**Background**

A lending library for schools hires out sets for teaching programming. It needs a small round line-following robot that pupils drive with an Arduino UNO of their own. The library owns the robots and repairs them between loans, so a worn part must not write off a robot. It expects to take 5,000 a year.

**Goals**

- Follow a black line 15 to 20 mm wide on white sheets, find junctions, and notice walls ahead to the left and right.
- Turn on the spot, and reach 0.3 m/s on a flat table.
- Measure its own travel in steps of 1 mm or less.
- Run for one hour on a charge, taken from a USB-C lead.
- Show text, make sounds, obey an infrared remote control, and take four modules with four-pin plugs at 2 mm pitch.
- Keep hair out of the gears, but leave the motors in view.

**Constraints**

- The controller has sockets on its face at 2.54 mm pitch, in two rows 48.26 mm apart: 8 and 10 in one, 6 and 8 in the other. Its supply input takes 7 to 12 V.
- Payload is 50 g, controller included.
- Without the controller, the robot stays under 55 mm high and 170 g, and turns within a 105 mm circle.
- It bears a hand leaning on it with 10 N, and crosses sheet edges 1 mm high.
- A battery put in the wrong way round, or a wheel held by a child, does no harm.
- Tyres, motors and batteries can be changed without soldering.
- It is used indoors, in the dry.
- Price matters a great deal: this is a cheap product.
- The maker assembles electronics. It can pay only for plain moulds that open in one direction, and it assembles by hand.

The designer's answer:

**What the brief asks of the machine**

Ready to run, I allow 150 g, and 200 g with payload, or 2.0 N. A start at 1.5 m/s² takes 0.20 × 1.5 = 0.30 N, and rolling about 0.1 N. The hardest load is the hand: 10 N on the deck's rim beside one wheel, plus nearly all the weight, makes 12 N on that wheel.

**Fitting a controller, a battery and two motors into a 105 mm circle**

1. **Two driven wheels and a ball caster.** A steered axle cannot turn on the spot, and four fixed wheels would scrub sideways. The wheels stand on the circle's diameter, 78 mm apart between tread centres.

2. **A stack of boards.** On one level, the 68.6 × 53.4 mm controller beside a 60 × 30 mm battery holder fills a circle of about 105 mm, before any motor. So the motors and battery stand on a chassis board, and the controller plugs face down onto a deck above. The boards are the structure, which saves a moulded body.

3. **A 25 mm gap between chassis and deck.** The battery fills it: 6 mm spacers, a 1.6 mm board, cells reaching 15.4 mm above that, and 2 mm of air. The deck thus keeps the cells in. Brass M2 standoffs set the gap. The connector between the boards has 0.5 mm of play, so it never carries the deck.

4. **A round deck, 94 mm across.** It overhangs the shaft ends by 3.4 mm, so a wall alongside meets the deck before the shafts. The chassis corners sweep 95 mm.

**Driving without burning a held motor**

5. **33 mm wheels on 100:1 gearmotors.** At 200 rpm they give π × 0.033 × 200/60 = 0.35 m/s. Each wheel needs (0.30 + 0.1) × 16.5/2 = 3.3 mN m; the motor is rated 15 and stalls at 60. Three pole pairs on the encoder disc give 300 pulses a wheel turn, or 0.35 mm each.

6. **The wheel sits straight on the gearbox shaft.** A separate axle bearing would cost parts and width. The hand's 12 N acts 5.5 mm outside the gearbox, 66 N mm at the front bush. Just behind it the shaft is only 1.4 mm thick, and sees about 195 MPa. Whether its steel bears that is open, and this is the weakest point of the drive.

7. **Moulded covers clamp the motors.** The motors lie on top of the chassis, so the wheels push them up into the covers, and the robot hangs from these. With the leverage, the 12 N becomes roughly 20 N at a cover's two M2 screws. Lugs between the gearbox plates stop the motor sliding outward. A window shows the motor can; the gears are covered.

8. **A fuse for each motor.** At rated torque a motor draws 0.13 A, and held still 0.4 A. A resettable fuse between the two opens by itself, with nothing to replace.

**Seeing a line from 6 mm**

9. **Wheel size sets the sensor height.** With the motor on the board, the underside is 16.5 − 5 − 1.6 = 9.9 mm above the floor. Sensors 3.9 mm tall then look from 6 mm.

10. **Three sensors 12.6 mm apart, and one further out on each side.** The pitch is less than a 15 mm line, so as the line moves across the three, at least one has its middle over it. On a centred 20 mm line the neighbours' nearest lens centres are 10.8 mm out, just over white. The outer two, 26.2 mm from the middle, find junctions.

11. **One moulded guard shades all five.** Its hoods end 4.5 mm above the floor and are the skids when the robot tips forward, so the lenses stay clear.

12. **Two obstacle sensors, turned 50° to left and right of straight ahead.** They are meant for walls. A thin post dead ahead can pass between their beams.

**A caster under a 9.9 mm ceiling**

13. **An 8 mm ball on four 2 mm balls.** A 12 mm ball is taller than the space. The small balls sit at 45°, because one on top would reach 10 mm. A pressed-together acetal cup and cap hold them, with the cup's lip 2.2 mm above the floor.

**An hour's energy, and cells that pupils may reverse**

14. **Two 14500 lithium cells in series.** Motors, controller and the 5 V supply take 0.26 + 0.14 + 0.2 = 0.60 A at 7.4 V, or 4.4 W. One 800 mAh cell holds 3 Wh, too little for an hour; two hold 5.9 Wh. They lie behind the axle and keep the caster down. Through a diode alone, the controller would get 7.1 V at the nominal 7.4 V, and less than its 7 V as the cells empty. A boost converter on the chassis board gives it 9 V, above the full cells' 8.4 V. At an assumed efficiency of 85%, the controller's 0.1 A then takes 0.1 × 9/(0.85 × 7.4) = 0.14 A from the cells.

15. **Ribs in the holder guard the plus contacts.** They stand 0.3 mm before the contact. A cell's button passes between them; the flat end of a reversed cell stops short.

16. **No loose wires.** Motors, battery board and deck all plug in, so hand assembly needs no wiring, and changing a motor or a cell no soldering.

**Making 5,000 a year**

- Boards: 1.6 mm FR4, etched, routed and populated; the maker's own trade.
- Covers, hubs and guard: ABS, clear for the covers, injection moulded with 1° draft.
- Caster cup and cap: moulded acetal, which slides well on steel.
- Cell holder: moulded glass-filled nylon, because contacts are soldered while they stand in it.
- Display bezel: moulded nylon. Display tape: die-cut foam.
- Tyres: natural rubber, pressed in a mould and stripped off its core.
- Cell contacts: stamped stainless spring steel, nickel plated for soldering.
- Bought: gearmotors with encoders, cells, balls, standoffs, screws, nuts, connectors and electronic parts.

**Assembly and repair**

1. Populate the boards. Peg the cell holder to its board and solder in the contacts; solder the display's tail to the deck, and stick down the display and its bezel.
2. Fill the caster upside down, press it shut and screw it under the tail.
3. Plug in the motors, set the covers over them, drop in the nuts and drive the screws from below.
4. Stretch the tyres on, and press the wheels onto the shafts with the gearboxes supported.
5. Fit the guard, front standoffs and spacers.
6. Plug in the battery board, and clamp it with the rear standoffs.
7. Plug in the stacking header, and load the cells.
8. Lower the deck and drive four screws.

A tyre comes off by hand. Cells need the deck off. A motor also needs the battery board off, because that board overlaps the covers' ears.

**Check against the brief**

- Line width and junctions: geometry met; reading to be tested on real sheets.
- Walls to left and right: not shown. ST188 sensors see 4 to 13 mm, under 12 mm past the deck, and stopping takes 28 mm; a longer-ranged type is needed, and to be tested. Blind dead ahead.
- Controller's sockets: met, with strips of 8 and 10 pins in one row, 6 and 8 in the other.
- Turning on the spot: met, by running the wheels in opposite directions.
- Speed: met, 0.34 m/s against 0.3; rolling takes only 0.8 of the 60 mN m.
- Travel steps: met, 0.35 mm against 1 mm.
- One hour: 5.9/4.4 = 1.3 h calculated; to be tested.
- USB-C, display, buzzer, remote receiver and four ports: met.
- Gears covered: met; the window ends 2.5 mm before the gearbox.
- Motors in view: partly met; with the deck on, the covers' windows are seen only at a slant. The covers are moulded in clear ABS, at a slightly higher price, so that the motors show through their sides too; how well is to be judged on a sample.
- Controller supply: met by calculation; the boost converter holds 9 V, within 7 to 12 V, as the cells empty.
- Payload of 50 g: carried, but I estimate that the robot tips forward above 0.22 g of braking. It lands on the guard after about 6° and falls back. Programs should brake gently; from full speed that takes about 28 mm. To be tested; whether pupils' programs can be held to that is to be asked of the library, or else weight must move back.
- Size: met; 95 mm circle against 105, 47.3 mm high against 55, to the top of the infrared receiver.
- Mass: met, about 150 g against 170: bought parts 83, boards 43, the rest 23.
- Hand load: not proven. The shaft's 195 MPa leaves out the notch at its step; the motor's maker must name steel and radius, and the strength be worked out from them. Covers and caster are to be tested.
- 1 mm edges: clearance met, 2.2 mm at the lowest fixed part; climbing to be tested.
- Reversed cell: open. The drawn gap is 0.3 mm. That is thin for a bent spring, so the battery board has a reverse guard as well. The gap's tolerances have to be worked out, and the guard's action when only one cell is reversed and the voltages cancel.
- Held wheel: the fuse's opening time is to be tested, and the motor's heat at low PWM, which may not open it.
- Changes without soldering: met, though a motor takes long.
- Worn parts: met; all unscrew, unplug or pull off, and a worn soldered or glued part costs at most its board.
- Plain moulds: met, except for 0.15 mm dimples on the bezel that must spring out, or be dropped if they don't, and the tyre's inner groove, which strips off its core.
- Dry indoor use: met; nothing is sealed.
- Price: not costed; the boost converter's price has to be worked out too.

design.py (build123d, millimetres) builds the pieces and their assembly, and ends with product, the parts list, where each made piece names the folder of its shop programs. Its other words: bodies: what moves as one, the first standing still; joins: how the copies of a body hold; joints: a tree, each at 0 in the pose drawn; holds_by: the pair that keeps a setting, or hand, or load; flexible: thin and springy; couples: gears, screws, belts and cables; rolls: how it runs on the floor; cables: drawn only; order: each copy with the way it comes from, and how far; show: about six seconds of the product at work; along: threaded on before the wire is fixed; beside: lies by the product; carries: the load of its use; yearly: how many are made in a year; spec: the ratings, loads, sizes and flows of such a product; drives: what moves each axis; tools: tool points with their payload; unit: two parts of one bought reducer or screw. Part 1 of 2:

FILE: design.py
"""Line-following teaching robot: a chassis board on two geared wheels and a ball caster, a cell holder, and a round deck for the controller.

x runs along the axle, y forward, z up; the origin is on the floor under the middle of the axle."""

from math import atan2, cos, degrees, radians, sin, sqrt, tan

from build123d import *


# Stack
PCB = 1.6
WHEEL_D = 33
MOTOR_W, MOTOR_H = 12, 10  # N20 gearmotor
DECK_GAP = 25
SPACER_L = 6
AXLE_Z = WHEEL_D / 2
CHASSIS_TOP = AXLE_Z - MOTOR_H / 2
CHASSIS_Z = CHASSIS_TOP - PCB
BATTERY_Z = CHASSIS_TOP + SPACER_L
DECK_Z = CHASSIS_TOP + DECK_GAP

# M2 fixings
M2, M2_PITCH, M2_CORE, M2_CLEAR = 2, 0.4, 1.6, 2.2
HEAD_D, HEAD_H = 4, 1.6  # ISO 7045
NUT_AF, NUT_H, NUT_COLLAR_D, NUT_COLLAR_H = 4, 1.6, 3.8, 0.6  # ISO 10511, nylon insert
POST_SCREW_L, COVER_SCREW_L, GUARD_SCREW_L, CASTER_SCREW_L = 4, 6, 6, 10

# Standoffs: knurled brass, M2
POST_X, POST_FRONT_Y, POST_REAR_Y = 32.5, 21.5, -22.5
POST_D, POST_RIBS, POST_RIB_H = 3.2, 16, 0.15
POST_CHAMFER = 0.2
REAR_POST_L = DECK_GAP - SPACER_L - PCB  # ordered to this length
POST_THREAD_L, POST_DRILL_L = 4, 5.5
STUD_L, STUD_CHAMFER, STUD_RELIEF_D, STUD_RELIEF_L = 4, 0.3, 1.5, 1.2

# Chassis board
CHASSIS_CORNERS = [(13.8, 44.5), (30, 36.8), (36.3, 29.3)]
CHASSIS_HALF_W, NOTCH_X, NOTCH_HALF_L, NOTCH_R, POINT_R = 43.2, 34.6, 17.5, 1, 0.4
NOSE_HOLES = [(-20, 39.1), (-7, 42.3), (7, 42.3), (20, 39.1), (-20.5, 32.5), (18.5, 32.5)]

# Gearmotor, measured back from the gearbox's front
MOTOR_X = 33.6
GEARBOX_L, CAN_L, END_CAP_L = 9, 15, 1.2
PLATE_T, MID_PLATE_AT = 0.8, 4
PILLAR_D, PILLAR_AT = 2, (4.3, 3.4)
SHAFT_D, SHAFT_FLAT, SHAFT_L, SHAFT_CHAMFER = 3, 2.5, 10, 0.2
FLAT_AT = 1  # the step where the shaft's flat begins
BUSH_D, BUSH_H, BUSH_PLAY = 4, 0.8, 0.05
JOURNAL_D, ROTOR_SHAFT_D = 1.4, 1
GEAR_RATIO, GEAR_CENTRES, GEAR_TEETH = 100, 3, 36
GEAR_D, PINION_D, GEAR_T = 4.4, 1.4, 0.7
CAN_WALL, ARMATURE_D, ARMATURE_L = 0.6, 7, 8
CAN_GROOVE_L, CAN_GROOVE_W, CAN_GROOVE_APART = 5.5, 0.8, 4
TERMINAL_X, TERMINAL_L = 4, 1.8
REAR_SHAFT_L, MAGNET_D, MAGNET_T = 5.8, 9, 2
MOTOR_L = GEARBOX_L + CAN_L
END_BOSS_D, END_BOSS_H = 4.6, 1
ENCODER_W, ENCODER_T = 11.6, 0.8  # the encoder's board, on the motor's terminals
HALL_SIZE, HALL_R, HALL_APART = (1.3, 2.9, 1), 3.9, 90  # a quarter turn of the six-pole disc is 270 electrical degrees
ENCODER_AT = MOTOR_L + END_BOSS_H + ENCODER_T

# Motor cover
DRAFT, ROOT_R = 1, 0.5  # draft of the motor cover, wheel hub and sensor guard, and radius of inner corners
COVER_IN_X, COVER_W, COVER_WALL, SEAT_PLAY = 1.2, 14.6, 1.1, 0.2
SEAT_H = MOTOR_H + 0.1
COVER_H = SEAT_H + COVER_WALL
CRUSH_W, COVER_RIB_Y, COVER_GRIP = 0.4, 5.1, 0.2  # two ribs that the screws crush onto the gearbox plates
WINDOW_X, WINDOW_L, WINDOW_W, WINDOW_R = 16.7, 10.8, 7.6, 2
COVER_NOTCH_L, COVER_NOTCH_W = 0.8, 7
LUG_T, LUG_Y, LUG_PLAY = 1, 5.45, 0.1  # lugs between the gearbox plates
EAR_X, EAR_Y, EAR_W, EAR_END, EAR_H, EAR_FLOOR = 25, 9.6, 7, 12.8, 3, 1.4
NUT_PLAY = 0.15

# Wheel
WHEEL_X, WHEEL_W = 35.6, 7
RIM_D, RIM_WALL, WEB_T = 26, 1.3, 1.5
RIDGE_H, RIDGE_W = 0.7, 1.8  # keeps the tyre on
BOSS_D, BORE_PLAY, BORE_LEAD = 6, 0.1, 0.3
BOSS_OUT = WHEEL_X - MOTOR_X - FLAT_AT  # the boss stops on the step of the shaft's flat, clear of the bush
BORE_RIB_ANGLE, BORE_GRIP = 60, 0.1  # two crush ribs rise along the whole bore, and wedge the shaft's flat against the bore's
RIM_RIBS, RIM_RIB_D = 6, 1.2
SPOKES, SPOKE_W, SPOKE_RIB_T, SPOKE_RIB_H = 3, 2.6, 1.2, 2.8
OPENING_R, OPENING_CORNER = (3.7, 10), 2.2
TREAD_RIBS, TREAD_GROOVE_W, TREAD_DEPTH, SHOULDER_R = 60, 0.8, 0.3, 0.6
TYRE_STRETCH = 0.6  # the tyre's bore is so much smaller than the rim

# Caster
CASTER_Y, CASTER_SCREW_X = -37.3, 7.1
CASTER_D, CASTER_EAR_W = 12, 5
BALL_D, BALL_PLAY, SMALL_BALL_D, SMALL_BALL_ANGLE = 8, 0.15, 2, 45
CUP_LIP_Z, CUP_LIP_D, CUP_CONE_Z = 2.2, 9.4, 4.4
CUP_FLANGE_Z, CUP_TOP_Z = 5, 7
SPIGOT_D, SPIGOT_L, SPIGOT_LEAD = 10.4, 1.2, 0.2  # the cap's spigot centres it in the cup
SPIGOT_GRIP, SPIGOT_PLAY = 0.08, 0.1  # tight across, to keep the caster shut until it is screwed on, and free at its end
SMALL_BALL_R = (BALL_D + SMALL_BALL_D) / 2 * sin(radians(SMALL_BALL_ANGLE))
SMALL_BALL_Z = BALL_D / 2 + (BALL_D + SMALL_BALL_D) / 2 * cos(radians(SMALL_BALL_ANGLE))

# Cells, holder and battery board
CELL_D, CELL_L, CELL_BUTTON_D, CELL_BUTTON_H = 14.2, 49.6, 5.5, 1  # IEC 14500, button top
CELL_Y, CELL_Z, CELL_PLAY = 7.5, 8.3, 0.15
HOLDER_L, HOLDER_W, HOLDER_H, TRAY_H = 60.4, 30, 14, 6.3
TOWER_IN_X, TOWER_TOP_W, TOWER_R = 26.3, 26.2, 0.5
HOLDER_DRAFT = 0.5
SLOT_W, SLOT_IN_X, POCKET_W, LEDGE_Z = 4.6, 27.1, 6.4, 3
SIDE_NOTCH = (6, 1.1, 2.8)
CORE_W, CORE_H = 3.4, 2.4
PEG_D, PEG_L, PEG_AT, PEG_PLAY = 2, 1.4, (22, 12), 0.15  # locating pegs
THERMISTOR_AT, THERMISTOR_WINDOW = (9, -CELL_Y), (4.4, 2.6)  # it looks at the rear cell through the holder's floor
BATTERY_EAR_R, BATTERY_EAR_ROOT = 2.8, 7.6
WAKE_AT, WAKE_SIZE, WAKE_KNOB, WAKE_TRAVEL = (-14, -13.1), (4.7, 3.5, 1.65), (2.6, 1, 0.8), 0.3  # side switch under the board, its knob past the rear edge

# Cell contact
CONTACT_T, CONTACT_W, CONTACT_BACK_X = 0.25, 6, 28
CONTACT_TOP_Z, CONTACT_LOOP_R, CONTACT_NOSE_R = 15, 1, 1.5
CONTACT_LEAN, CONTACT_TAIL_LEAN, CONTACT_TAIL_L = 12, 20, 2.5
CONTACT_PRESS = 0.6  # how far the cell pushes the nose back: 2.7 N, and 1.3 N on the shortest cell
NOSE_X = CELL_L / 2 - CONTACT_PRESS
MINUS_STOP_X = NOSE_X + 1.5  # ribs beside a minus contact stop the cell before the leaf sets
PLUS_STOP_X = NOSE_X - 0.3  # those beside a plus contact stand before it, so that only a cell's button reaches it
STOP_RIB_W, STOP_LEAD = 1.4, 0.7
TAB_W, TAB_BELOW, TAB_HOLE = 1.6, 2.6, 1.8  # solder tab
TAB_X = CONTACT_BACK_X - CONTACT_T / 2

# Board-to-board connectors, 2 mm pitch
PITCH, PIN, PIN_GRIP, SOCKET_H, PIN_DEPTH = 2, 0.5, 0.02, 4.5, 3.5
SOCKET_HOLE, SOCKET_MOUTH, FOOT_T, FOOT_REACH = 0.9, 0.6, 0.2, 3.6
STACK_Y, STACK_COLUMNS, BAR_H = 18.4, 12, 2
STACK_PLAY = 0.5  # between the header and the deck's socket, so that the standoffs alone set the height
LOW_SOCKET_H = 3
LINK_AT, LINK_COLUMNS, LINK_PIN_OUT = (16, -27), 4, 3  # battery plug
PLUG_COLUMNS, PLUG_PIN_OUT, PLUG_TAIL, PLUG_HOLE = 6, 4, 1.8, 0.9  # each motor's pins pass through the chassis into a socket beneath
PLUG_AT = ENCODER_AT + PIN / 2

# Parts on the chassis
USB_Y, USB_W, USB_H, USB_L, USB_WALL = -41.1, 8.94, 3.16, 6.8, 0.3  # USB Type-C receptacle
USB_LEGS = [(side * 4.32, y) for side in (-1, 1) for y in (3, -0.8)]
CAP_X, CAP_Y, CAP_D, CAP_H, CAP_BASE, CAP_BASE_H = 17.4, 14.5, 6.3, 7.7, 6.6, 1.8
EYE_AT, EYE_HEADING, EYE_SIZE = (27.2, 28.4), 40, (6.4, 9, 4.8)  # obstacle sensor: the middle of its back
EYE_LEGS, EYE_LEG_BACK, LEG, LEG_HOLE, LEG_BELOW = (-3.3, -0.9, 0.9, 3.3), 1.8, 0.45, 0.8, 1
TRIMMER_AT, TRIMMER_HEADING, TRIMMER_W, TRIMMER_H, TRIMMER_TURN = (35.7, 24.9), 30, 4, 2.4, 260
BUTTON_SIZE, PLUNGER_SIZE, BUTTON_TRAVEL = (4.2, 3.2, 1.6), (2.9, 2.3, 0.9), 0.2
POWER_BUTTON_AT, POWER_BUTTON_TURN = (-34.8, -27.4), -58
CONVERTER_AT, CONVERTER_SIZE = (2, -20), (2.9, 1.6, 1.1)  # boost converter for the controller, SOT-23-6
COIL_AT, COIL_SIZE = (-3, -20), (4, 4, 2)
LINE_PITCH, LINE_Y = 12.6, 40.4
HOLE_RING, RIM_RING = 3.4, 4.3  # plated lands round the holes
LINE_OUTER, LINE_APART = (26.2, 33.7), 3.6
OPTO_SIZE, OPTO_LENS_D, OPTO_H = (2.8, 3.2, 1.9), 2.4, 3.9  # 3528 package with dome lens

# Sensor guard
GUARD_T, GUARD_W, GUARD_EAR_D, GUARD_WALL = 1.4, 2.6, 5.6, 1
GUARD_PATH = [(15, 38.5), (23, 35.2), (29.5, 32.5), (POST_X, 28), (POST_X, POST_FRONT_Y)]  # passes between the nose holes
HOOD_ROOM, HOOD_ROOM_R, HOOD_BORE = (7, 4.6, 2.2), 0.9, 2.8
SKID_Z, SKID_R = 4.5, 0.4  # the hoods' rims, 1.5 below the lenses

# Deck
DECK_D = 94
DECK_SLOT_Y, DECK_SLOT = 7.7, (24, 6)
DECK_HOLE_Y, DECK_HOLE_D = 32.7, 8.5
RIM_HOLE_D, RIM_HOLES = 3.2, [(-25.3, 34.3), (-12.2, 40.8), (0, 40.8), (12.2, 40.8), (25.3, 34.3)]
UNO_PITCH, UNO_ROWS, UNO_DIGITAL_X, UNO_FRONT_Y = 2.54, 48.26, 27.9, 20.8  # Arduino UNO R3 sockets
UNO_DIGITAL_GAP, UNO_ANALOG_GAP = 4.06, 5.08
UNO_PIN, UNO_PIN_H, UNO_BAR_H, UNO_HOLE = 0.64, 8.5, 2.5, 1
UNO_TAIL = 1.4  # reflowed in paste: the tails end inside the deck, whose smooth underside keeps the cells in their holder
CONTROLLER_Z, PAYLOAD_KG = 11, 0.05
PORT_X, PORT_Y, PORT_APART, PORT_SIZE, PORT_WALL = 37.1, -0.5, 9.4, (9.9, 4.5, 6), 0.5  # PH 2.0, four pins
PORT_PIN_Y = 1.7 - PORT_SIZE[1] / 2  # the pins stand nearer the keyway's wall
DIMPLE_D, DIMPLE_DEPTH = 1, 0.15  # on the ports and the bezel
BUZZER_AT, BUZZER_D, BUZZER_H, BUZZER_LEGS = (18.8, 2.5), 12, 8.5, 6.5
BUZZER_SEAM_Z, SEAM = 2, 0.3
RECEIVER_AT, RECEIVER_SIZE, RECEIVER_LIFT = (-28.1, -30.3), (5.8, 3, 7), 2.2
KEY_AT = (-37.8, -17)
DISPLAY_X, BEZEL_SIZE, BEZEL_WALL = -33.7, (18.5, 26.6), 0.8
VIEW_X, VIEW_SIZE = 1.5, (12, 22.2)
GLASS_SIZE, TAPE_SIZE, TAPE_X, TAPE_R = (16.6, 24.7, 1.3), (7, 22, 1.2), 3.8, 1
TAIL_W, TAIL_T = 10, 0.1
TAIL_L, TAIL_END_W, TAIL_END_L, TAIL_FLARE = 8, 22, 4, 3  # the panel's solder tail, under the glass
TAIL_PINS, TAIL_PITCH, TAIL_PAD = 30, 0.7, (2, 0.4)
BEZEL_DIMPLE_AT = (-7.3, 1.3)
BEZEL_H = TAPE_SIZE[2] + GLASS_SIZE[2] + BEZEL_WALL

REST_AT, REST_TURN = (97.3, -3.1), 181
SCREW_REST_X, SCREW_REST_Y, CARRY = (-22, -12, 12, 22), -30, 12
REST_TILT = degrees(atan2(SOCKET_H, DECK_D / 2 + STACK_Y - PITCH))

UP = (Align.CENTER, Align.CENTER, Align.MIN)
DOWN = (Align.CENTER, Align.CENTER, Align.MAX)


def both(x, y):
    """A point and its mirror image across the centre line."""
    return [(-x, y), (x, y)]


def row(count, pitch):
    return [(k - (count - 1) / 2) * pitch for k in range(count)]


def spots(place, points):
    """Where points of a part fall on its board."""
    return [tuple((place * Pos(*point)).position)[:2] for point in points]


# Where the parts stand on their boards, left one first
SIDES = [Rot(0, 0, 180), Rot(0, 0, 0)]
FRONT_POSTS, REAR_POSTS = both(POST_X, POST_FRONT_Y), both(POST_X, POST_REAR_Y)
COVER_SCREWS = [(side * EAR_X, end * EAR_Y) for side in (-1, 1) for end in (-1, 1)]
CASTER_SCREWS = both(CASTER_SCREW_X, CASTER_Y)
MOTOR_SOCKETS = [side * Pos(MOTOR_X - PLUG_AT, 0) * Rot(0, 0, 90) for side in SIDES]
PLUG_PINS = [(x, 0) for x in row(PLUG_COLUMNS, PITCH)]
CAPS = [Pos(-CAP_X, CAP_Y) * Rot(0, 0, 90), Pos(CAP_X, CAP_Y)]
EYES = [Pos(*at) * Rot(0, 0, turn) for at, turn in zip(both(*EYE_AT), (180 - EYE_HEADING, EYE_HEADING))]
EYE_FEET = [(-EYE_LEG_BACK, y) for y in EYE_LEGS]
TRIMMERS = [Pos(*at) * Rot(0, 0, turn) for at, turn in zip(both(*TRIMMER_AT), (-TRIMMER_HEADING, TRIMMER_HEADING))]
LINE_SENSORS = sorted([(x, LINE_Y) for x in row(3, LINE_PITCH)] + both(*LINE_OUTER))
LINE_EMITTERS, LINE_RECEIVERS = ([(x + side * LINE_APART / 2, y) for x, y in LINE_SENSORS] for side in (1, -1))
PEGS = [PEG_AT, (-PEG_AT[0], -PEG_AT[1])]
CONTACTS = [side * Pos(0, y) for side in SIDES for y in (-CELL_Y, CELL_Y)]  # minus, plus, minus, plus
PORTS = [(PORT_X, PORT_Y + y) for y in row(4, PORT_APART)]
PORT_ROWS = [(x, y + PORT_PIN_Y) for x, y in PORTS]
UNO_STRIPS = {  # first pin and count; the pins run toward the tail
    "D0": ((UNO_DIGITAL_X, UNO_FRONT_Y), 8),
    "D8": ((UNO_DIGITAL_X, UNO_FRONT_Y - 7 * UNO_PITCH - UNO_DIGITAL_GAP), 10),
    "A5": ((UNO_DIGITAL_X - UNO_ROWS, UNO_FRONT_Y), 6),
    "VIN": ((UNO_DIGITAL_X - UNO_ROWS, UNO_FRONT_Y - 5 * UNO_PITCH - UNO_ANALOG_GAP), 8),
}


# ---------------------------------------------------------------- circuit boards


def chassis_outline():
    quarter = [*CHASSIS_CORNERS, (CHASSIS_HALF_W, NOTCH_HALF_L), (NOTCH_X, NOTCH_HALF_L)]
    right = quarter + [(x, -y) for x, y in reversed(quarter)]
    with BuildSketch() as outline:
        Polygon(*[(-x, y) for x, y in right], *reversed(right), align=None)
        fillet([v for v in outline.vertices() if abs(abs(v.X) - NOTCH_X) < 0.01], NOTCH_R)
        fillet([v for v in outline.vertices() if abs(abs(v.X) - CHASSIS_HALF_W) < 0.01], POINT_R)
    return outline.sketch


def make_chassis_board():
    outline = chassis_outline()
    with BuildPart() as board:
        extrude(outline, amount=PCB, dir=(0, 0, 1))
        with Locations(*FRONT_POSTS, *REAR_POSTS, *COVER_SCREWS, *CASTER_SCREWS, *NOSE_HOLES):
            Hole(M2_CLEAR / 2)
        with Locations(*[pin for socket in MOTOR_SOCKETS for pin in spots(socket, PLUG_PINS)]):
            Hole(PLUG_HOLE / 2)
        with Locations(*[foot for eye in EYES for foot in spots(eye, EYE_FEET)]):
            Hole(LEG_HOLE / 2)
        with BuildSketch():
            with Locations(*spots(Pos(0, USB_Y), USB_LEGS)):
                SlotOverall(1.2, 0.6, rotation=90)
        extrude(amount=PCB, mode=Mode.SUBTRACT)
    return board.part


def battery_outline():
    with BuildSketch() as outline:
        Rectangle(HOLDER_L, HOLDER_W)
        for side in (-1, 1):
            Polygon(*[(side * x, side * y) for x, y in ((HOLDER_L / 2, BATTERY_EAR_ROOT / 2), (HOLDER_L / 2, -BATTERY_EAR_ROOT / 2), (POST_X, -BATTERY_EAR_R), (POST_X, BATTERY_EAR_R))], align=None)
        with Locations(*both(POST_X, 0)):
            Circle(BATTERY_EAR_R)
        fillet([v for v in outline.vertices() if abs(abs(v.Y) - BATTERY_EAR_ROOT / 2) < 0.01], NOTCH_R)
    return outline.sketch


def make_battery_board():
    outline = battery_outline()
    with BuildPart() as board:
        extrude(outline, amount=PCB, dir=(0, 0, 1))
        with Locations(*both(POST_X, 0)):
            Hole(M2_CLEAR / 2)
        with Locations(*PEGS):
            Hole(PEG_D / 2)
        with Locations(*both(TAB_X, CELL_Y), *both(TAB_X, -CELL_Y)):
            Hole(TAB_HOLE / 2)
    return board.part


def deck_outline():
    with BuildSketch() as outline:
        Circle(DECK_D / 2)
        with Locations((0, DECK_SLOT_Y)):
            SlotOverall(*DECK_SLOT, mode=Mode.SUBTRACT)
        with Locations((0, DECK_HOLE_Y)):
            Circle(DECK_HOLE_D / 2, mode=Mode.SUBTRACT)
    return outline.sketch


def make_deck_board():
    outline = deck_outline()
    with BuildPart() as board:
        extrude(outline, amount=PCB, dir=(0, 0, 1))
        with Locations(*FRONT_POSTS, *REAR_POSTS):
            Hole(M2_CLEAR / 2)
        with Locations(*RIM_HOLES):
            Hole(RIM_HOLE_D / 2)
        with Locations(*[(x, y - k * UNO_PITCH) for (x, y), count in UNO_STRIPS.values() for k in range(count)]):
            Hole(UNO_HOLE / 2)
        with Locations(*PORT_ROWS):
            with GridLocations(PITCH, 0, 4, 1):
                Hole(LEG_HOLE / 2)
        with Locations(BUZZER_AT):
            with GridLocations(0, BUZZER_LEGS, 1, 2):
                Hole(LEG_HOLE / 2)
        with Locations(RECEIVER_AT):
            with GridLocations(UNO_PITCH, 0, 3, 1):
                Hole(LEG_HOLE / 2)
    return board.part


# ---------------------------------------------------------------- mouldings


def make_motor_cover():
    """A trough that clamps the motor to the chassis; its origin lies under the middle of the axle."""
    length = MOTOR_X - COVER_IN_X
    lean = tan(radians(DRAFT))
    with BuildPart() as cover:
        with BuildSketch():
            with Locations((COVER_IN_X + length / 2, 0)):
                Rectangle(length, COVER_W)
        extrude(amount=COVER_H, taper=DRAFT)
        chamfer(cover.edges().group_by(Axis.Z)[-1].sort_by(Axis.X)[:-1], 0.3)
        with BuildSketch():
            with Locations((EAR_X, 0)):
                RectangleRounded(EAR_W, 2 * EAR_END, 2)
        extrude(amount=EAR_H, taper=DRAFT)
        with BuildSketch():  # the motor's seat, open toward the wheel
            with Locations((COVER_IN_X + COVER_WALL, 0)):
                Rectangle(length, MOTOR_W + SEAT_PLAY + 2 * SEAT_H * lean, align=(Align.MIN, Align.CENTER))
            with Locations((MOTOR_X - GEARBOX_L / 2, 0)):
                with GridLocations(GEARBOX_L - 2 * (PLATE_T + LUG_PLAY) - LUG_T, 2 * LUG_Y + COVER_WALL + 2 * SEAT_H * lean, 2, 2):
                    Rectangle(LUG_T - 2 * SEAT_H * lean, COVER_WALL, mode=Mode.SUBTRACT)
        extrude(amount=SEAT_H, taper=DRAFT, mode=Mode.SUBTRACT)
        fillet([e for e in cover.edges().filter_by(Axis.X).filter_by_position(Axis.Z, SEAT_H - 0.01, SEAT_H + 0.01) if e.length > GEARBOX_L], ROOT_R)
        with BuildSketch(Plane.YZ.offset(MOTOR_X - 0.2)):
            for y in (-COVER_RIB_Y, COVER_RIB_Y):
                Polygon((y - CRUSH_W / 2, SEAT_H), (y, MOTOR_H - COVER_GRIP), (y + CRUSH_W / 2, SEAT_H), align=None)
        extrude(amount=-GEARBOX_L)
        with BuildSketch(Plane.XY.offset(SEAT_H)):
            with Locations((WINDOW_X, 0)):
                RectangleRounded(WINDOW_L, WINDOW_W, WINDOW_R)
            with Locations((MOTOR_X, 0)):
                RectangleRounded(2 * COVER_NOTCH_L, COVER_NOTCH_W, 0.5)
        extrude(amount=COVER_WALL, mode=Mode.SUBTRACT)
        with Locations((EAR_X, -EAR_Y), (EAR_X, EAR_Y)):
            Hole(M2_CLEAR / 2)
        with BuildSketch(Plane.XY.offset(EAR_FLOOR)):  # nut traps
            with Locations((EAR_X, -EAR_Y), (EAR_X, EAR_Y)):
                RegularPolygon((NUT_AF + NUT_PLAY) / 2, 6, major_radius=False)
        extrude(amount=EAR_H, mode=Mode.SUBTRACT)
    return cover.part


def shaft_section(diameter):
    """The gearmotor's D shaft, or a bore for it with the flat in the same place."""
    with BuildSketch() as section:
        Circle(diameter / 2)
        with Locations((0, SHAFT_FLAT - SHAFT_D / 2)):
            Rectangle(SHAFT_D, SHAFT_D, align=(Align.CENTER, Align.MIN), mode=Mode.SUBTRACT)
    return section.sketch


def make_wheel_hub():
    """Its inner side lies on z = 0."""
    rim, web, lean = RIM_D / 2, WHEEL_W - WEB_T, tan(radians(DRAFT))
    shoulder = (WHEEL_W - RIDGE_W) / 2
    ridge = [(rim, shoulder), (rim + RIDGE_H, shoulder), (rim + RIDGE_H - RIDGE_W * lean, shoulder + RIDGE_W), (rim, shoulder + RIDGE_W)]
    bore, mouth = shaft_section(SHAFT_D + BORE_PLAY), (SHAFT_D + BORE_PLAY) / 2 + BORE_LEAD
    with BuildPart(mode=Mode.PRIVATE) as lead_in:  # on the round side only: the flat side is the stop
        with Locations((0, 0, -BOSS_OUT)):
            Cone(mouth, mouth - 2 * BORE_LEAD, 2 * BORE_LEAD, align=UP)
        split(bisect_by=Plane.XZ.offset(SHAFT_D / 2 - SHAFT_FLAT))
    with BuildPart() as hub:
        with BuildSketch(Plane.XZ) as section:
            Polygon((0, -BOSS_OUT), (BOSS_D / 2, -BOSS_OUT), (BOSS_D / 2 + (web + BOSS_OUT) * lean, web), (rim - RIM_WALL - web * lean, web), (rim - RIM_WALL, 0),
                    (rim - shoulder * lean, 0), *ridge, (rim - shoulder * lean, WHEEL_W - 0.3), (rim - 0.3, WHEEL_W), (0, WHEEL_W), align=None)
            fillet([v for v in section.vertices() if abs(v.Y - web) < 0.01], ROOT_R)
        revolve(axis=Axis.Z)
        with BuildSketch(Plane.XY.offset(web)):
            with PolarLocations((BOSS_D / 2 + rim - RIM_WALL) / 2, SPOKES):
                Rectangle(rim - BOSS_D / 2, SPOKE_RIB_T)
        extrude(amount=-SPOKE_RIB_H)
        with PolarLocations(rim - RIM_WALL, RIM_RIBS, start_angle=180 / RIM_RIBS):
            Cone(RIM_RIB_D / 2, RIM_RIB_D / 2 + web * lean, web, align=UP)
        with BuildSketch(Plane.XY.offset(web)) as openings:
            Circle(OPENING_R[1])
            Circle(OPENING_R[0], mode=Mode.SUBTRACT)
            with PolarLocations(rim / 2, SPOKES):
                Rectangle(rim, SPOKE_W, mode=Mode.SUBTRACT)
            fillet(openings.vertices(), OPENING_CORNER)
        extrude(amount=WEB_T, mode=Mode.SUBTRACT)
        extrude(bore, amount=WHEEL_W, both=True, mode=Mode.SUBTRACT)
        with Locations((0, 0, -BOSS_OUT)):
            with PolarLocations(SHAFT_D / 2 - BORE_GRIP + CRUSH_W / 2, 2, -90 - BORE_RIB_ANGLE, 2 * BORE_RIB_ANGLE, endpoint=True):
                Cone(CRUSH_W / 2 - BORE_GRIP, CRUSH_W / 2, BOSS_OUT + WHEEL_W, align=UP)
        add(lead_in.part, mode=Mode.SUBTRACT)
    return hub.part


def make_tyre():
    """Its tread is crowned about the wheel's centre, and the grooves follow the crown."""
    centre, sweep_angle = (0, 0, WHEEL_W / 2), 2 * degrees(atan2(WHEEL_W, RIM_D))
    with BuildPart(mode=Mode.PRIVATE) as groove:
        with BuildSketch(Plane(centre).rotated((0, sweep_angle / 2, 0))):
            with Locations((WHEEL_D / 2 - TREAD_DEPTH + TREAD_GROOVE_W / 2, 0)):
                Circle(TREAD_GROOVE_W / 2)
        revolve(axis=Axis(centre, (0, -1, 0)), revolution_arc=sweep_angle)
    with BuildPart() as tyre:
        with BuildSketch(Plane.XZ) as section:
            with Locations(((RIM_D - TYRE_STRETCH) / 2, WHEEL_W / 2)):
                Rectangle(WHEEL_D, WHEEL_W, align=(Align.MIN, Align.CENTER))
                Rectangle(2 * RIDGE_H, RIDGE_W, mode=Mode.SUBTRACT)
            with Locations((0, WHEEL_W / 2)):
                Circle(WHEEL_D / 2, mode=Mode.INTERSECT)
            fillet([v for v in section.vertices() if v.X > RIM_D / 2 + RIDGE_H and abs(v.Y - WHEEL_W / 2) > 1], SHOULDER_R)
        revolve(axis=Axis.Z)
        with PolarLocations(0, TREAD_RIBS, start_angle=180 / TREAD_RIBS):
            add(groove.part, mode=Mode.SUBTRACT)
    return tyre.part


def caster_flange():
    with BuildSketch() as flange:
        Circle(CASTER_D / 2)
        SlotCenterToCenter(2 * CASTER_SCREW_X, CASTER_EAR_W)
        fillet([v for v in flange.vertices() if abs(v.X) < CASTER_D / 2 and abs(v.Y) > 1], 1)
        with Locations(*both(CASTER_SCREW_X, 0)):
            Circle(M2_CLEAR / 2, mode=Mode.SUBTRACT)
    return flange.sketch


def make_caster_cup():
    """Keeps the ball from dropping out; its origin is on the floor under the ball."""
    flange, room = caster_flange(), BALL_D / 2 + BALL_PLAY
    recess, floor = (SPIGOT_D - SPIGOT_GRIP) / 2, CUP_TOP_Z - SPIGOT_L - SPIGOT_PLAY
    with BuildPart() as cup:
        with BuildSketch(Plane.XZ):
            Polygon((0, CUP_LIP_Z), (CUP_LIP_D / 2, CUP_LIP_Z), (CASTER_D / 2, CUP_CONE_Z), (CASTER_D / 2, CUP_FLANGE_Z), (0, CUP_FLANGE_Z), align=None)
        revolve(axis=Axis.Z)
        with Locations(*both(CASTER_SCREW_X, 0)):
            Cylinder(HEAD_D / 2 + 0.1, CUP_FLANGE_Z, align=UP, mode=Mode.SUBTRACT)  # room for the screw heads
        extrude(Pos(Z=CUP_FLANGE_Z) * flange, amount=CUP_TOP_Z - CUP_FLANGE_Z)
        with BuildSketch(Plane.XZ):
            with BuildLine():
                CenterArc((0, BALL_D / 2), room, -90, 90)
                Polyline((room, BALL_D / 2), (room, floor), (recess, floor), (recess, CUP_TOP_Z), (0, CUP_TOP_Z), (0, -BALL_PLAY))
            make_face()
        revolve(axis=Axis.Z, mode=Mode.SUBTRACT)
    return cup.part


def make_caster_cap():
    """Seats the four small balls on which the large one rolls, and is pressed into the cup"""
    flange, seat, lean = caster_flange(), SMALL_BALL_D / 2 + BALL_PLAY, radians(SMALL_BALL_ANGLE)
    with BuildPart() as cap:
        with BuildSketch(Plane.XY.offset(CUP_TOP_Z)):
            Circle(SPIGOT_D / 2)
        extrude(amount=-SPIGOT_L)
        chamfer(cap.edges().sort_by(Axis.Z)[0], SPIGOT_LEAD)
        extrude(Pos(Z=CUP_TOP_Z) * flange, amount=CHASSIS_Z - CUP_TOP_Z)
        with Locations((0, 0, BALL_D / 2)):
            Sphere(BALL_D / 2 + 2 * BALL_PLAY, mode=Mode.SUBTRACT)
        with Locations((0, 0, SMALL_BALL_Z - BALL_PLAY * cos(lean))):  # each seat touches its ball on the line of the load
            with PolarLocations(SMALL_BALL_R - BALL_PLAY * sin(lean), 4, start_angle=45):
                Sphere(seat, mode=Mode.SUBTRACT)
                Cylinder(seat, SMALL_BALL_D, align=DOWN, mode=Mode.SUBTRACT)
    return cap.part


def make_sensor_guard():
    """A hood round each line sensor parts emitter from receiver and shades both; its rim is the skid when the robot noses over.
    Its sole, z = 0, lies against the chassis"""
    path = [(-x, y) for x, y in reversed(GUARD_PATH)] + GUARD_PATH
    length, width, depth = HOOD_ROOM
    with BuildPart(mode=Mode.PRIVATE) as hood:
        with BuildSketch():
            RectangleRounded(length + 2 * GUARD_WALL, width + 2 * GUARD_WALL, HOOD_ROOM_R + GUARD_WALL)
        extrude(amount=-depth - GUARD_WALL, taper=DRAFT)
        with BuildSketch(Plane.XY.offset(-depth - GUARD_WALL)):
            SlotCenterToCenter(LINE_APART, HOOD_BORE + 2 * GUARD_WALL)
        extrude(amount=SKID_Z - CHASSIS_Z + depth + GUARD_WALL, taper=DRAFT)
        fillet(hood.edges().group_by(Axis.Z)[0], SKID_R)
    with BuildPart() as guard:
        with BuildSketch():
            for a, b in zip(path, path[1:]):
                SlotCenterPoint((Vector(a) + Vector(b)) / 2, b, GUARD_W)
            with Locations(*FRONT_POSTS):
                Circle(GUARD_EAR_D / 2)
        extrude(amount=GUARD_T, dir=(0, 0, -1))
        with Locations(*LINE_SENSORS):
            add(hood.part)
        with BuildSketch():
            with Locations(*LINE_SENSORS):
                RectangleRounded(length, width, HOOD_ROOM_R)
        extrude(amount=-depth, taper=DRAFT, mode=Mode.SUBTRACT)
        with BuildSketch(Plane.XY.offset(-depth)):
            with Locations(*LINE_EMITTERS, *LINE_RECEIVERS):
                Circle(HOOD_BORE / 2)
        extrude(amount=SKID_Z - CHASSIS_Z, taper=DRAFT, mode=Mode.SUBTRACT)
        with Locations(*FRONT_POSTS):
            Hole(M2_CLEAR / 2)
    return guard.part


def end_stop(face):
    """A block at the end of a trough, which the contact's pocket parts into two ribs."""
    foot = face - CELL_Z * tan(radians(HOLDER_DRAFT))
    with BuildPart() as stop:
        with BuildSketch():
            with Locations((foot, 0)):
                Rectangle(SLOT_IN_X - foot, POCKET_W + 2 * STOP_RIB_W, align=(Align.MIN, Align.CENTER))
        extrude(amount=CELL_Z + STOP_LEAD, taper=HOLDER_DRAFT)
        chamfer(stop.edges().group_by(Axis.Z)[-1].sort_by(Axis.X)[0], STOP_LEAD)
    return stop.part


def make_cell_holder():
    minus_stop, plus_stop = end_stop(MINUS_STOP_X), end_stop(PLUS_STOP_X)
    with BuildPart(mode=Mode.PRIVATE) as room:
        with BuildSketch(Plane.YZ):
            with Locations(*both(CELL_Y, CELL_Z + CELL_PLAY)):
                Circle(CELL_D / 2 + CELL_PLAY)
            with Locations((0, TRAY_H)):
                Rectangle(HOLDER_W + 2, HOLDER_H, align=(Align.CENTER, Align.MIN))
        extrude(amount=HOLDER_L / 2, both=True)
        with BuildSketch():
            Rectangle(2 * TOWER_IN_X, 2 * HOLDER_W)
        extrude(amount=2 * HOLDER_H, taper=-HOLDER_DRAFT, mode=Mode.INTERSECT)
    with BuildPart() as holder:
        with BuildSketch():
            Rectangle(HOLDER_L, HOLDER_W)
        extrude(amount=HOLDER_H, taper=HOLDER_DRAFT)
        with BuildSketch(Plane.YZ):  # the end towers narrow toward their tops
            Polygon((-HOLDER_W / 2, 0), (HOLDER_W / 2, 0), (HOLDER_W / 2, TRAY_H), (TOWER_TOP_W / 2, HOLDER_H), (-TOWER_TOP_W / 2, HOLDER_H), (-HOLDER_W / 2, TRAY_H), align=None)
        extrude(amount=HOLDER_L, both=True, mode=Mode.INTERSECT)
        fillet(holder.edges().group_by(Axis.Z)[-1], TOWER_R)
        add(room.part, mode=Mode.SUBTRACT)
        for stop, places in ((minus_stop, CONTACTS[::2]), (plus_stop, CONTACTS[1::2])):
            with Locations(*places):
                add(stop)
        with BuildSketch():  # slots for the solder tabs
            with Locations(*CONTACTS):
                with Locations((SLOT_IN_X, 0)):
                    Rectangle(HOLDER_L / 2 - TOWER_IN_X, SLOT_W, align=(Align.MIN, Align.CENTER))
        extrude(amount=HOLDER_H, taper=-HOLDER_DRAFT, mode=Mode.SUBTRACT)
        with BuildSketch(Plane.XY.offset(LEDGE_Z)):  # pockets that back the contacts
            with Locations(*CONTACTS):
                with Locations((CONTACT_BACK_X, 0)):
                    Rectangle(CONTACT_BACK_X - PLUS_STOP_X + 1, POCKET_W, align=(Align.MAX, Align.CENTER))
        extrude(amount=HOLDER_H, taper=-HOLDER_DRAFT, mode=Mode.SUBTRACT)
        with BuildSketch():
            with Locations((0, -HOLDER_W / 2), (0, HOLDER_W / 2)):
                Rectangle(SIDE_NOTCH[0], 2 * SIDE_NOTCH[1])
        extrude(amount=SIDE_NOTCH[2], mode=Mode.SUBTRACT)
        with BuildSketch():
            with Locations(THERMISTOR_AT):
                RectangleRounded(*THERMISTOR_WINDOW, ROOT_R)
        extrude(amount=TRAY_H, mode=Mode.SUBTRACT)
        with BuildSketch():  # coring under the middle rib
            SlotOverall(2 * TOWER_IN_X - 2, CORE_W)
        extrude(amount=CORE_H, taper=10, mode=Mode.SUBTRACT)
        with BuildSketch():  # coring in the middle of the end towers
            with Locations(*both((TOWER_IN_X + HOLDER_L / 2) / 2, 0)):
                SlotOverall(2 * CELL_Y - POCKET_W - 2.4, 1.5, rotation=90)
        extrude(amount=HOLDER_H / 2, taper=HOLDER_DRAFT, mode=Mode.SUBTRACT)
        with Locations(*PEGS):
            Cylinder((PEG_D - PEG_PLAY) / 2, PEG_L, align=DOWN)
        chamfer(holder.edges().group_by(Axis.Z)[0], 0.3)
    return holder.part


def make_display_bezel():
    with BuildPart() as bezel:
        with BuildSketch():
            Rectangle(*BEZEL_SIZE)
        extrude(amount=BEZEL_H, taper=HOLDER_DRAFT)
        chamfer(bezel.edges().group_by(Axis.Z)[-1], 0.2)
        Box(BEZEL_SIZE[0] - 2 * BEZEL_WALL, BEZEL_SIZE[1] - 2 * BEZEL_WALL, BEZEL_H - BEZEL_WALL, align=UP, mode=Mode.SUBTRACT)
        with BuildSketch(Plane.XY.offset(BEZEL_H)):
            with Locations((VIEW_X, 0)):
                RectangleRounded(*VIEW_SIZE, 0.3)
        extrude(amount=-BEZEL_WALL, mode=Mode.SUBTRACT)
        with Locations((-BEZEL_SIZE[0] / 2, 0)):  # clears the display's tail
            Box(2 * BEZEL_WALL, TAIL_W + 0.6, BEZEL_H, align=UP, mode=Mode.SUBTRACT)
        with Locations(*[(BEZEL_DIMPLE_AT[0], end * (BEZEL_SIZE[1] / 2 + DIMPLE_D - DIMPLE_DEPTH), BEZEL_DIMPLE_AT[1]) for end in (-1, 1)]):
            Sphere(DIMPLE_D, mode=Mode.SUBTRACT)
    return bezel.part


def make_display_tape():
    with BuildPart() as tape:
        with BuildSketch():
            RectangleRounded(*TAPE_SIZE[:2], TAPE_R)
        extrude(amount=TAPE_SIZE[2])
    return tape.part


# ---------------------------------------------------------------- stamping


def contact_leg():
    """Length of the spring leg between loop and nose that brings the nose onto the cell's end."""
    loop_x = CONTACT_BACK_X - CONTACT_T - CONTACT_LOOP_R
    nose_x = NOSE_X + CONTACT_NOSE_R + CONTACT_T
    return (loop_x - nose_x + (CONTACT_NOSE_R - CONTACT_LOOP_R) * cos(radians(CONTACT_LEAN))) / sin(radians(CONTACT_LEAN))


def make_cell_contact():
    """A leaf spring folded over, with a solder tab; it stands in the holder's coordinates."""
    loop_z = CONTACT_TOP_Z - CONTACT_LOOP_R - CONTACT_T
    with BuildPart() as contact:
        with BuildSketch(Plane.XZ):
            with BuildLine():
                back = Line((TAB_X, -TAB_BELOW), (TAB_X, loop_z))
                loop = JernArc(back @ 1, back % 1, CONTACT_LOOP_R + CONTACT_T / 2, 180 - CONTACT_LEAN)
                leg = PolarLine(loop @ 1, contact_leg(), direction=loop % 1)
                nose = JernArc(leg @ 1, leg % 1, CONTACT_NOSE_R + CONTACT_T / 2, CONTACT_LEAN + CONTACT_TAIL_LEAN)
                PolarLine(nose @ 1, CONTACT_TAIL_L, direction=nose % 1)
            trace(line_width=CONTACT_T)
        extrude(amount=CONTACT_W / 2, both=True)
        with Locations((TAB_X, -(TAB_W + CONTACT_W) / 2, LEDGE_Z), (TAB_X, (TAB_W + CONTACT_W) / 2, LEDGE_Z)):
            Box(2 * CONTACT_T, CONTACT_W, LEDGE_Z + TAB_BELOW, align=DOWN, mode=Mode.SUBTRACT)  # the shoulders hold the holder down
    return contact.part


# ---------------------------------------------------------------- bought: standoffs


def star(tip, root, count):
    """Corners of a ribbed or toothed round."""
    corners = [(root, -0.3), (tip, -0.12), (tip, 0.12), (root, 0.3)]
    return [(r * cos(a := radians(360 * (k + part) / count)), r * sin(a)) for k in range(count) for r, part in corners]


POST_SECTION = star(POST_D / 2, POST_D / 2 - POST_RIB_H, POST_RIBS)


def ribbed_post(length):
    """A length of straight-knurled rod with chamfered ends."""
    edge = POST_D / 2 - POST_CHAMFER
    with BuildPart() as post:
        with BuildSketch():
            Polygon(*POST_SECTION, align=None)
        extrude(amount=length)
        with BuildSketch(Plane.XZ):
            Polygon((0, 0), (edge, 0), (edge + 1, 1), (edge + 1, length - 1), (edge, length), (0, length), align=None)
        revolve(axis=Axis.Z, mode=Mode.INTERSECT)
    return post.part


def tapped_hole():
    """A blind M2 hole down from z = 0."""
    point = M2_CORE / 2 / tan(radians(59))
    with BuildPart() as hole:
        with BuildSketch(Plane.XZ):
            Polygon((0, 0), (0, -POST_DRILL_L - point), (M2_CORE / 2, -POST_DRILL_L), (M2_CORE / 2, -POST_THREAD_L), (M2 / 2, -POST_THREAD_L), (M2 / 2, 0), align=None)
        revolve(axis=Axis.Z)
    return hole.part


def make_front_standoff():
    rod, hole = ribbed_post(DECK_GAP), tapped_hole()
    with BuildPart() as post:
        add(rod)
        with Locations(Pos(Z=DECK_GAP), Rot(180, 0, 0)):
            add(hole, mode=Mode.SUBTRACT)
    return post.part


def make_rear_standoff():
    rod, hole = ribbed_post(REAR_POST_L), tapped_hole()
    with BuildPart() as post:
        add(rod)
        with Locations((0, 0, REAR_POST_L)):
            add(hole, mode=Mode.SUBTRACT)
        Cylinder(STUD_RELIEF_D / 2, STUD_RELIEF_L, align=DOWN)
        with Locations((0, 0, -STUD_RELIEF_L)):
            Cylinder(M2 / 2, STUD_L - STUD_RELIEF_L, align=DOWN)
        chamfer(post.edges().sort_by(Axis.Z)[0], STUD_CHAMFER)
    return post.part


def make_spacer():
    rod = ribbed_post(SPACER_L)
    with BuildPart() as spacer:
        add(rod)
        Hole(M2 / 2)
    return spacer.part


# ---------------------------------------------------------------- bought: gearmotor, its shaft along +z

IDLERS = [(GEAR_CENTRES, 0), (GEAR_CENTRES * cos(radians(60)), -GEAR_CENTRES * sin(radians(60)))]


def gear_wheel():
    with BuildPart() as gear:
        with BuildSketch():
            Polygon(*star(GEAR_D / 2, GEAR_D / 2 - 0.25, GEAR_TEETH), align=None)
        extrude(amount=GEAR_T)
    return gear.part


def make_gearbox_frame():
    with BuildPart() as frame:
        for depth in (0, MID_PLATE_AT, GEARBOX_L - PLATE_T):
            with BuildSketch(Plane.XY.offset(-depth)):
                RectangleRounded(MOTOR_W, MOTOR_H, 0.6)
            extrude(amount=-PLATE_T)
        with Locations(PILLAR_AT, (-PILLAR_AT[0], -PILLAR_AT[1])):
            Cylinder(PILLAR_D / 2, GEARBOX_L, align=DOWN)
        Cylinder(BUSH_D / 2, BUSH_H, align=UP)
        Cylinder((SHAFT_D + BUSH_PLAY) / 2, 2 * PLATE_T, mode=Mode.SUBTRACT)
        Hole((JOURNAL_D + BUSH_PLAY) / 2)
        with Locations((*IDLERS[1], -MID_PLATE_AT)):
            Cylinder(PINION_D / 2 + 0.1, PLATE_T, align=DOWN, mode=Mode.SUBTRACT)
        with Locations(*IDLERS):
            Hole(0.4)
    return frame.part


def make_idler_gears():
    """Three compound gears on two pins"""
    wheel = gear_wheel()
    with BuildPart() as gears:
        with Locations(*IDLERS):
            Cylinder(0.4, GEARBOX_L, align=DOWN)
        for pin, z, pinion_l in ((0, -8, 1.9), (1, -7, 4), (0, -3.8, 2.8)):
            with Locations((*IDLERS[pin], z)):
                add(wheel)
                Cylinder(PINION_D / 2, pinion_l, align=UP)
    return gears.part


def make_output_shaft():
    wheel, section = gear_wheel(), shaft_section(SHAFT_D)
    with BuildPart() as shaft:
        extrude(Pos(Z=SHAFT_L) * section, amount=FLAT_AT - SHAFT_L)
        chamfer(shaft.edges().group_by(Axis.Z)[-1], SHAFT_CHAMFER)
        with Locations((0, 0, FLAT_AT)):
            Cylinder(SHAFT_D / 2, FLAT_AT + PLATE_T + 0.1, align=DOWN)
        Cylinder(JOURNAL_D / 2, GEARBOX_L - 2.5, align=DOWN)
        with Locations(*[(0, 0, -PLATE_T - 0.1 - k * GEAR_T) for k in (1, 2)]):
            add(wheel)
    return shaft.part


def can_section(inset=0.0):
    with BuildSketch() as section:
        Circle(MOTOR_W / 2 - inset)
        Rectangle(MOTOR_W + 1, MOTOR_H - 2 * inset, mode=Mode.INTERSECT)
    return section.sketch


def make_motor_can():
    outside, inside = can_section(), can_section(CAN_WALL)
    with BuildPart() as can:
        extrude(Pos(Z=-GEARBOX_L) * outside, amount=END_CAP_L - CAN_L)
        extrude(Pos(Z=-GEARBOX_L - CAN_WALL) * inside, amount=-CAN_L, mode=Mode.SUBTRACT)
        with BuildSketch(Plane.XY.offset(-GEARBOX_L - 2)):  # two field magnets
            Circle(MOTOR_W / 2 - CAN_WALL / 2)
            Rectangle(MOTOR_W, ARMATURE_D, mode=Mode.INTERSECT)
            Circle(ARMATURE_D / 2 + 0.3, mode=Mode.SUBTRACT)
        extrude(amount=-ARMATURE_L)
        Hole((ROTOR_SHAFT_D + BUSH_PLAY) / 2, depth=MOTOR_L)
        with BuildSketch(Plane.XZ.offset(-MOTOR_H / 2)):
            with Locations(*both(CAN_GROOVE_APART / 2, WINDOW_X - MOTOR_X)):
                SlotOverall(CAN_GROOVE_L, CAN_GROOVE_W, rotation=90)
        extrude(amount=CAN_WALL / 2, mode=Mode.SUBTRACT)
    return can.part


def make_motor_end_cap():
    outside = can_section()
    with BuildPart() as cap:
        extrude(Pos(Z=-MOTOR_L) * outside, amount=END_CAP_L)
        with Locations((0, 0, -MOTOR_L)):
            Cylinder(END_BOSS_D / 2, END_BOSS_H, align=DOWN)
            Hole((ROTOR_SHAFT_D + BUSH_PLAY) / 2)
            with Locations(*both(TERMINAL_X, 0)):
                Box(0.3, 1.5, END_CAP_L, align=UP, mode=Mode.SUBTRACT)
    return cap.part


def make_motor_brushes():
    with BuildPart() as brushes:
        with Locations(*[(x, 0, -MOTOR_L - TERMINAL_L) for x in (-TERMINAL_X, TERMINAL_X)]):
            Box(0.3, 1.5, TERMINAL_L + END_CAP_L + 1.5, align=UP)
        with BuildSketch(Plane.XY.offset(END_CAP_L - MOTOR_L + 0.6)):
            with PolarLocations(0, 2):
                Polygon((-1, 0.95), (1, 0.95), (TERMINAL_X, 0.5), (TERMINAL_X, 0.65), (1, 1.1), (-1, 1.1), align=None)
        extrude(amount=0.8)
    return brushes.part


def make_rotor():
    with BuildPart() as rotor:
        with Locations((0, 0, -GEARBOX_L + 2)):
            Cylinder(ROTOR_SHAFT_D / 2, CAN_L + 2 + REAR_SHAFT_L, align=DOWN)
            Cylinder(PINION_D / 2, 1, align=DOWN)
        with BuildSketch(Plane.XY.offset(-GEARBOX_L - 2)):  # three wound poles
            Circle(ARMATURE_D / 2)
            with PolarLocations(ARMATURE_D / 2, 3):
                Rectangle(ARMATURE_D / 2, 0.8, mode=Mode.SUBTRACT)
        extrude(amount=-ARMATURE_L)
        with Locations((0, 0, END_CAP_L - MOTOR_L + 0.1)):
            Cylinder(0.93, 2.5, align=UP)  # commutator
    return rotor.part


def make_encoder_board():
    """Soldered on the motor's terminals; its two Hall latches face the disc."""
    with BuildPart() as board:
        with BuildSketch(Plane.XY.offset(-ENCODER_AT)):
            with Locations((0, BAR_H / 2)):
                RectangleRounded(ENCODER_W, MOTOR_H - BAR_H, 0.6)
            Circle(ROTOR_SHAFT_D, mode=Mode.SUBTRACT)
            with Locations(*both(TERMINAL_X, 0)):
                Rectangle(0.3, 1.5, mode=Mode.SUBTRACT)
        extrude(amount=ENCODER_T)
        with Locations((0, 0, -ENCODER_AT)):
            with PolarLocations(HALL_R, 2, 90 - HALL_APART / 2, HALL_APART, endpoint=True):
                Box(*HALL_SIZE, align=DOWN)
    return board.part


def make_encoder_magnet():
    """Six poles on the face that looks at the latches."""
    with BuildPart() as magnet:
        with Locations((0, 0, -MOTOR_L - REAR_SHAFT_L)):
            Cylinder(MAGNET_D / 2, MAGNET_T, align=UP)
        Hole((ROTOR_SHAFT_D - 0.02) / 2, depth=2 * MOTOR_L)
    return magnet.part


# ---------------------------------------------------------------- bought: connectors, standing on z = 0


def pin_grid(columns, rows=2):
    return [(x, y) for x in row(columns, PITCH) for y in row(rows, PITCH)]


def header_bar(columns, rows, pitch, height, pin):
    """The plastic bar of a pin header, notched between its columns."""
    with BuildPart() as bar:
        with BuildSketch():
            Rectangle(columns * pitch, rows * pitch)
            with GridLocations(pitch, rows * pitch, columns + 1, 2):
                Rectangle(pitch / 4, pitch / 4, rotation=45, mode=Mode.SUBTRACT)
            with GridLocations(pitch, pitch, columns, rows):
                Rectangle(pin - PIN_GRIP, pin - PIN_GRIP, mode=Mode.SUBTRACT)
        extrude(amount=height)
    return bar.part

def square_pins(points, side, z0, z1):
    with BuildPart() as pin:
        with Locations((0, 0, z0)):
            Box(side, side, z1 - z0, align=UP)
        chamfer(pin.edges().group_by(Axis.Z)[-1], side / 4)
    with BuildPart() as pins:
        with Locations(*points):
            add(pin.part)
    return pins.part


def make_socket(columns, height=SOCKET_H, rows=2):
    with BuildPart() as socket:
        with BuildSketch(Plane.XY.offset(FOOT_T)):
            Rectangle(columns * PITCH + 0.4, rows * PITCH)
            with Locations(*pin_grid(columns, rows)):
                Rectangle(SOCKET_HOLE, SOCKET_HOLE, mode=Mode.SUBTRACT)
        extrude(amount=height - FOOT_T)
    return socket.part


def make_socket_contacts(columns, height=SOCKET_H):
    with BuildPart() as contacts:
        with BuildSketch():
            with GridLocations(PITCH, FOOT_REACH + (PITCH - SOCKET_HOLE) / 2, columns, 2):
                Rectangle(PIN, FOOT_REACH - (PITCH - SOCKET_HOLE) / 2)
        extrude(amount=FOOT_T)
        with BuildSketch(Plane.XY.offset(FOOT_T)):  # a box contact in each hole grips the pin
            with Locations(*pin_grid(columns)):
                Rectangle(SOCKET_HOLE + PIN_GRIP, SOCKET_HOLE + PIN_GRIP)
                Rectangle(PIN - PIN_GRIP, PIN - PIN_GRIP, mode=Mode.SUBTRACT)
        extrude(amount=height - FOOT_T - SOCKET_MOUTH)
    return contacts.part


def make_motor_socket_contacts():
    """Entered through the board; the feet point to each side in turn."""
    with BuildPart() as contacts:
        with BuildSketch():
            with Locations(*[Pos(*at) * Rot(0, 0, 180 * k) for k, at in enumerate(PLUG_PINS)]):
                with Locations((0, PIN / 2)):
                    Rectangle(PIN, FOOT_REACH - (PITCH + PIN) / 2, align=(Align.CENTER, Align.MIN))
        extrude(amount=FOOT_T)
        with BuildSketch(Plane.XY.offset(FOOT_T)):
            with Locations(*PLUG_PINS):
                Rectangle(SOCKET_HOLE + PIN_GRIP, SOCKET_HOLE + PIN_GRIP)
                Rectangle(PIN - PIN_GRIP, PIN - PIN_GRIP, mode=Mode.SUBTRACT)
        extrude(amount=LOW_SOCKET_H - FOOT_T - SOCKET_MOUTH)
    return contacts.part


def make_motor_plug():
    return header_bar(PLUG_COLUMNS, 1, PITCH, BAR_H, PIN)


def make_motor_plug_pins():
    """Their tails are soldered flat on the encoder's board."""
    return square_pins(PLUG_PINS, PIN, -PLUG_TAIL, BAR_H + PLUG_PIN_OUT)


def make_stack_bars():
    bar = header_bar(STACK_COLUMNS, 2, PITCH, BAR_H, PIN)
    with BuildPart() as bars:
        with Locations((0, 0, SOCKET_H), (0, 0, DECK_GAP - SOCKET_H - STACK_PLAY - BAR_H)):
            add(bar)
    return bars.part


def make_stack_pins():
    return square_pins(pin_grid(STACK_COLUMNS), PIN, SOCKET_H - PIN_DEPTH, DECK_GAP - SOCKET_H - STACK_PLAY + PIN_DEPTH)


def make_link_bar():
    bar = header_bar(LINK_COLUMNS, 2, PITCH, BAR_H, PIN)
    with BuildPart() as raised:
        add(Pos(Z=FOOT_T) * bar)
    return raised.part


def make_link_pins():
    upright = square_pins(pin_grid(LINK_COLUMNS), PIN, 0, FOOT_T + BAR_H + LINK_PIN_OUT)
    with BuildPart() as pins:
        add(upright)
        with GridLocations(PITCH, FOOT_REACH + PITCH / 2, LINK_COLUMNS, 2):
            Box(PIN, FOOT_REACH - PITCH / 2, FOOT_T, align=UP)
    return pins.part


def make_strip_bar(count):
    return header_bar(count, 1, UNO_PITCH, UNO_BAR_H, UNO_PIN)


def make_strip_pins(count):
    return square_pins([(x, 0) for x in row(count, UNO_PITCH)], UNO_PIN, -UNO_TAIL, UNO_PIN_H)


def make_port():
    length, width, height = PORT_SIZE
    with BuildPart() as port:
        Box(*PORT_SIZE, align=UP)
        with Locations((0, 0, height)):
            Box(length - 2 * PORT_WALL, width - 2 * PORT_WALL, height - 1.6, align=DOWN, mode=Mode.SUBTRACT)
            with Locations((0, -width / 2)):
                Box(length / 2, width, height - 1.6, align=DOWN, mode=Mode.SUBTRACT)  # keyway
            with Locations(*both(length / 2, 0)):
                Box(4 * PORT_WALL, 1, height / 3, align=DOWN, mode=Mode.SUBTRACT)
        with Locations(*[(x, PORT_PIN_Y) for x in row(4, PITCH)]):
            Box(PIN, PIN, height, align=UP, mode=Mode.SUBTRACT)
        with Locations((0, width / 2 + DIMPLE_D - DIMPLE_DEPTH, 2 * height / 3)):
            Sphere(DIMPLE_D, mode=Mode.SUBTRACT)
    return port.part


def make_port_pins():
    return square_pins([(x, PORT_PIN_Y) for x in row(4, PITCH)], PIN, -PCB - LEG_BELOW, PORT_SIZE[2] - 0.8)


def make_usb_shell():
    """Its mouth faces -y."""
    with BuildPart() as shell:
        with BuildSketch(Plane.XZ):
            with Locations((0, USB_H / 2)):
                RectangleRounded(USB_W, USB_H, 1.4)
                RectangleRounded(USB_W - 2 * USB_WALL, USB_H - 2 * USB_WALL, 1.4 - USB_WALL, mode=Mode.SUBTRACT)
        extrude(amount=USB_L / 2, both=True)
        with Locations(*[(x, y, USB_H / 2) for x, y in USB_LEGS]):
            Box(USB_WALL - 0.02, 0.8, USB_H / 2 + 1, align=DOWN)
        with Locations(*[(x, USB_L / 2 - 1.6, USB_H) for x in (-1.8, 1.8)]):
            Box(1.1, 0.8, USB_WALL, mode=Mode.SUBTRACT)  # staking dimples
    return shell.part


def make_usb_tongue():
    with BuildPart() as tongue:
        with BuildSketch(Plane.XZ.offset(-USB_L / 2)):
            with Locations((0, USB_H / 2)):
                RectangleRounded(USB_W - 2 * USB_WALL + PIN_GRIP, USB_H - 2 * USB_WALL + PIN_GRIP, 1.4 - USB_WALL)
        extrude(amount=1)
        with Locations((0, 0.5, USB_H / 2)):
            Box(6.7, USB_L - 2, 0.7)
    return tongue.part


# ---------------------------------------------------------------- bought: other board parts, standing on z = 0


def make_capacitor_can():
    with BuildPart() as can:
        with Locations((0, 0, 0.8)):
            Cylinder(CAP_D / 2, CAP_H - 0.8, align=UP)
        fillet(can.edges().sort_by(Axis.Z)[-1], 0.4)
        with Locations(*both(2.4, 0)):
            Box(2.8, 0.7, FOOT_T, align=UP)
        with Locations(*both(1.2, 0)):
            Box(0.4, 0.7, 1, align=UP)
    return can.part


def make_capacitor_base():
    can = make_capacitor_can()
    with BuildPart() as base:
        Box(CAP_BASE, CAP_BASE, CAP_BASE_H, align=UP)
        chamfer(base.edges().filter_by(Axis.Z).group_by(Axis.X)[0], 1.1)  # marks the plus side
        add(can, mode=Mode.SUBTRACT)
    return base.part


def make_obstacle_sensor():
    """Emitter and receiver side by side, looking along +x."""
    length, width, height = EYE_SIZE
    with BuildPart() as sensor:
        Box(*EYE_SIZE, align=(Align.MIN, Align.CENTER, Align.MIN))
        with BuildSketch(Plane.YZ.offset(length)):
            with Locations(*both(width / 4 - 0.1, height / 2)):
                Circle(1.6)
        extrude(amount=-1.5, mode=Mode.SUBTRACT)
        with Locations(*[(length - 1.9, y, height / 2) for y in (0.1 - width / 4, width / 4 - 0.1)]):
            Sphere(1.5, rotation=(0, 90, 0))  # lenses
        with Locations(*[(0, y, height) for y in (-width / 4, width / 4)]):
            Box(4, 2.2, 0.6, mode=Mode.SUBTRACT)  # catches of the inserts
    return sensor.part


def make_obstacle_leads():
    high = EYE_SIZE[2] / 2
    with BuildPart() as lead:
        with BuildLine(Plane.XZ) as path:
            FilletPolyline((0, high), (-EYE_LEG_BACK, high), (-EYE_LEG_BACK, -PCB - LEG_BELOW), radius=0.9)
        with BuildSketch(Plane.YZ):
            with Locations((0, high)):
                Rectangle(LEG, LEG)
        sweep(path=path.line)
    with BuildPart() as leads:
        with Locations(*[(0, y) for y in EYE_LEGS]):
            add(lead.part)
    return leads.part


def make_opto():
    """A line sensor's emitter or phototransistor."""
    with BuildPart() as opto:
        Box(*OPTO_SIZE, align=UP)
        with GridLocations(0, OPTO_SIZE[1] - 0.5, 1, 2):
            Box(2.2, 0.8, 1, align=UP)  # terminals
        with Locations((0, 0, OPTO_H - OPTO_LENS_D / 2)):
            Cylinder(OPTO_LENS_D / 2, OPTO_H - OPTO_LENS_D / 2, align=DOWN)
            Sphere(OPTO_LENS_D / 2, arc_size1=0, align=UP)
    return opto.part
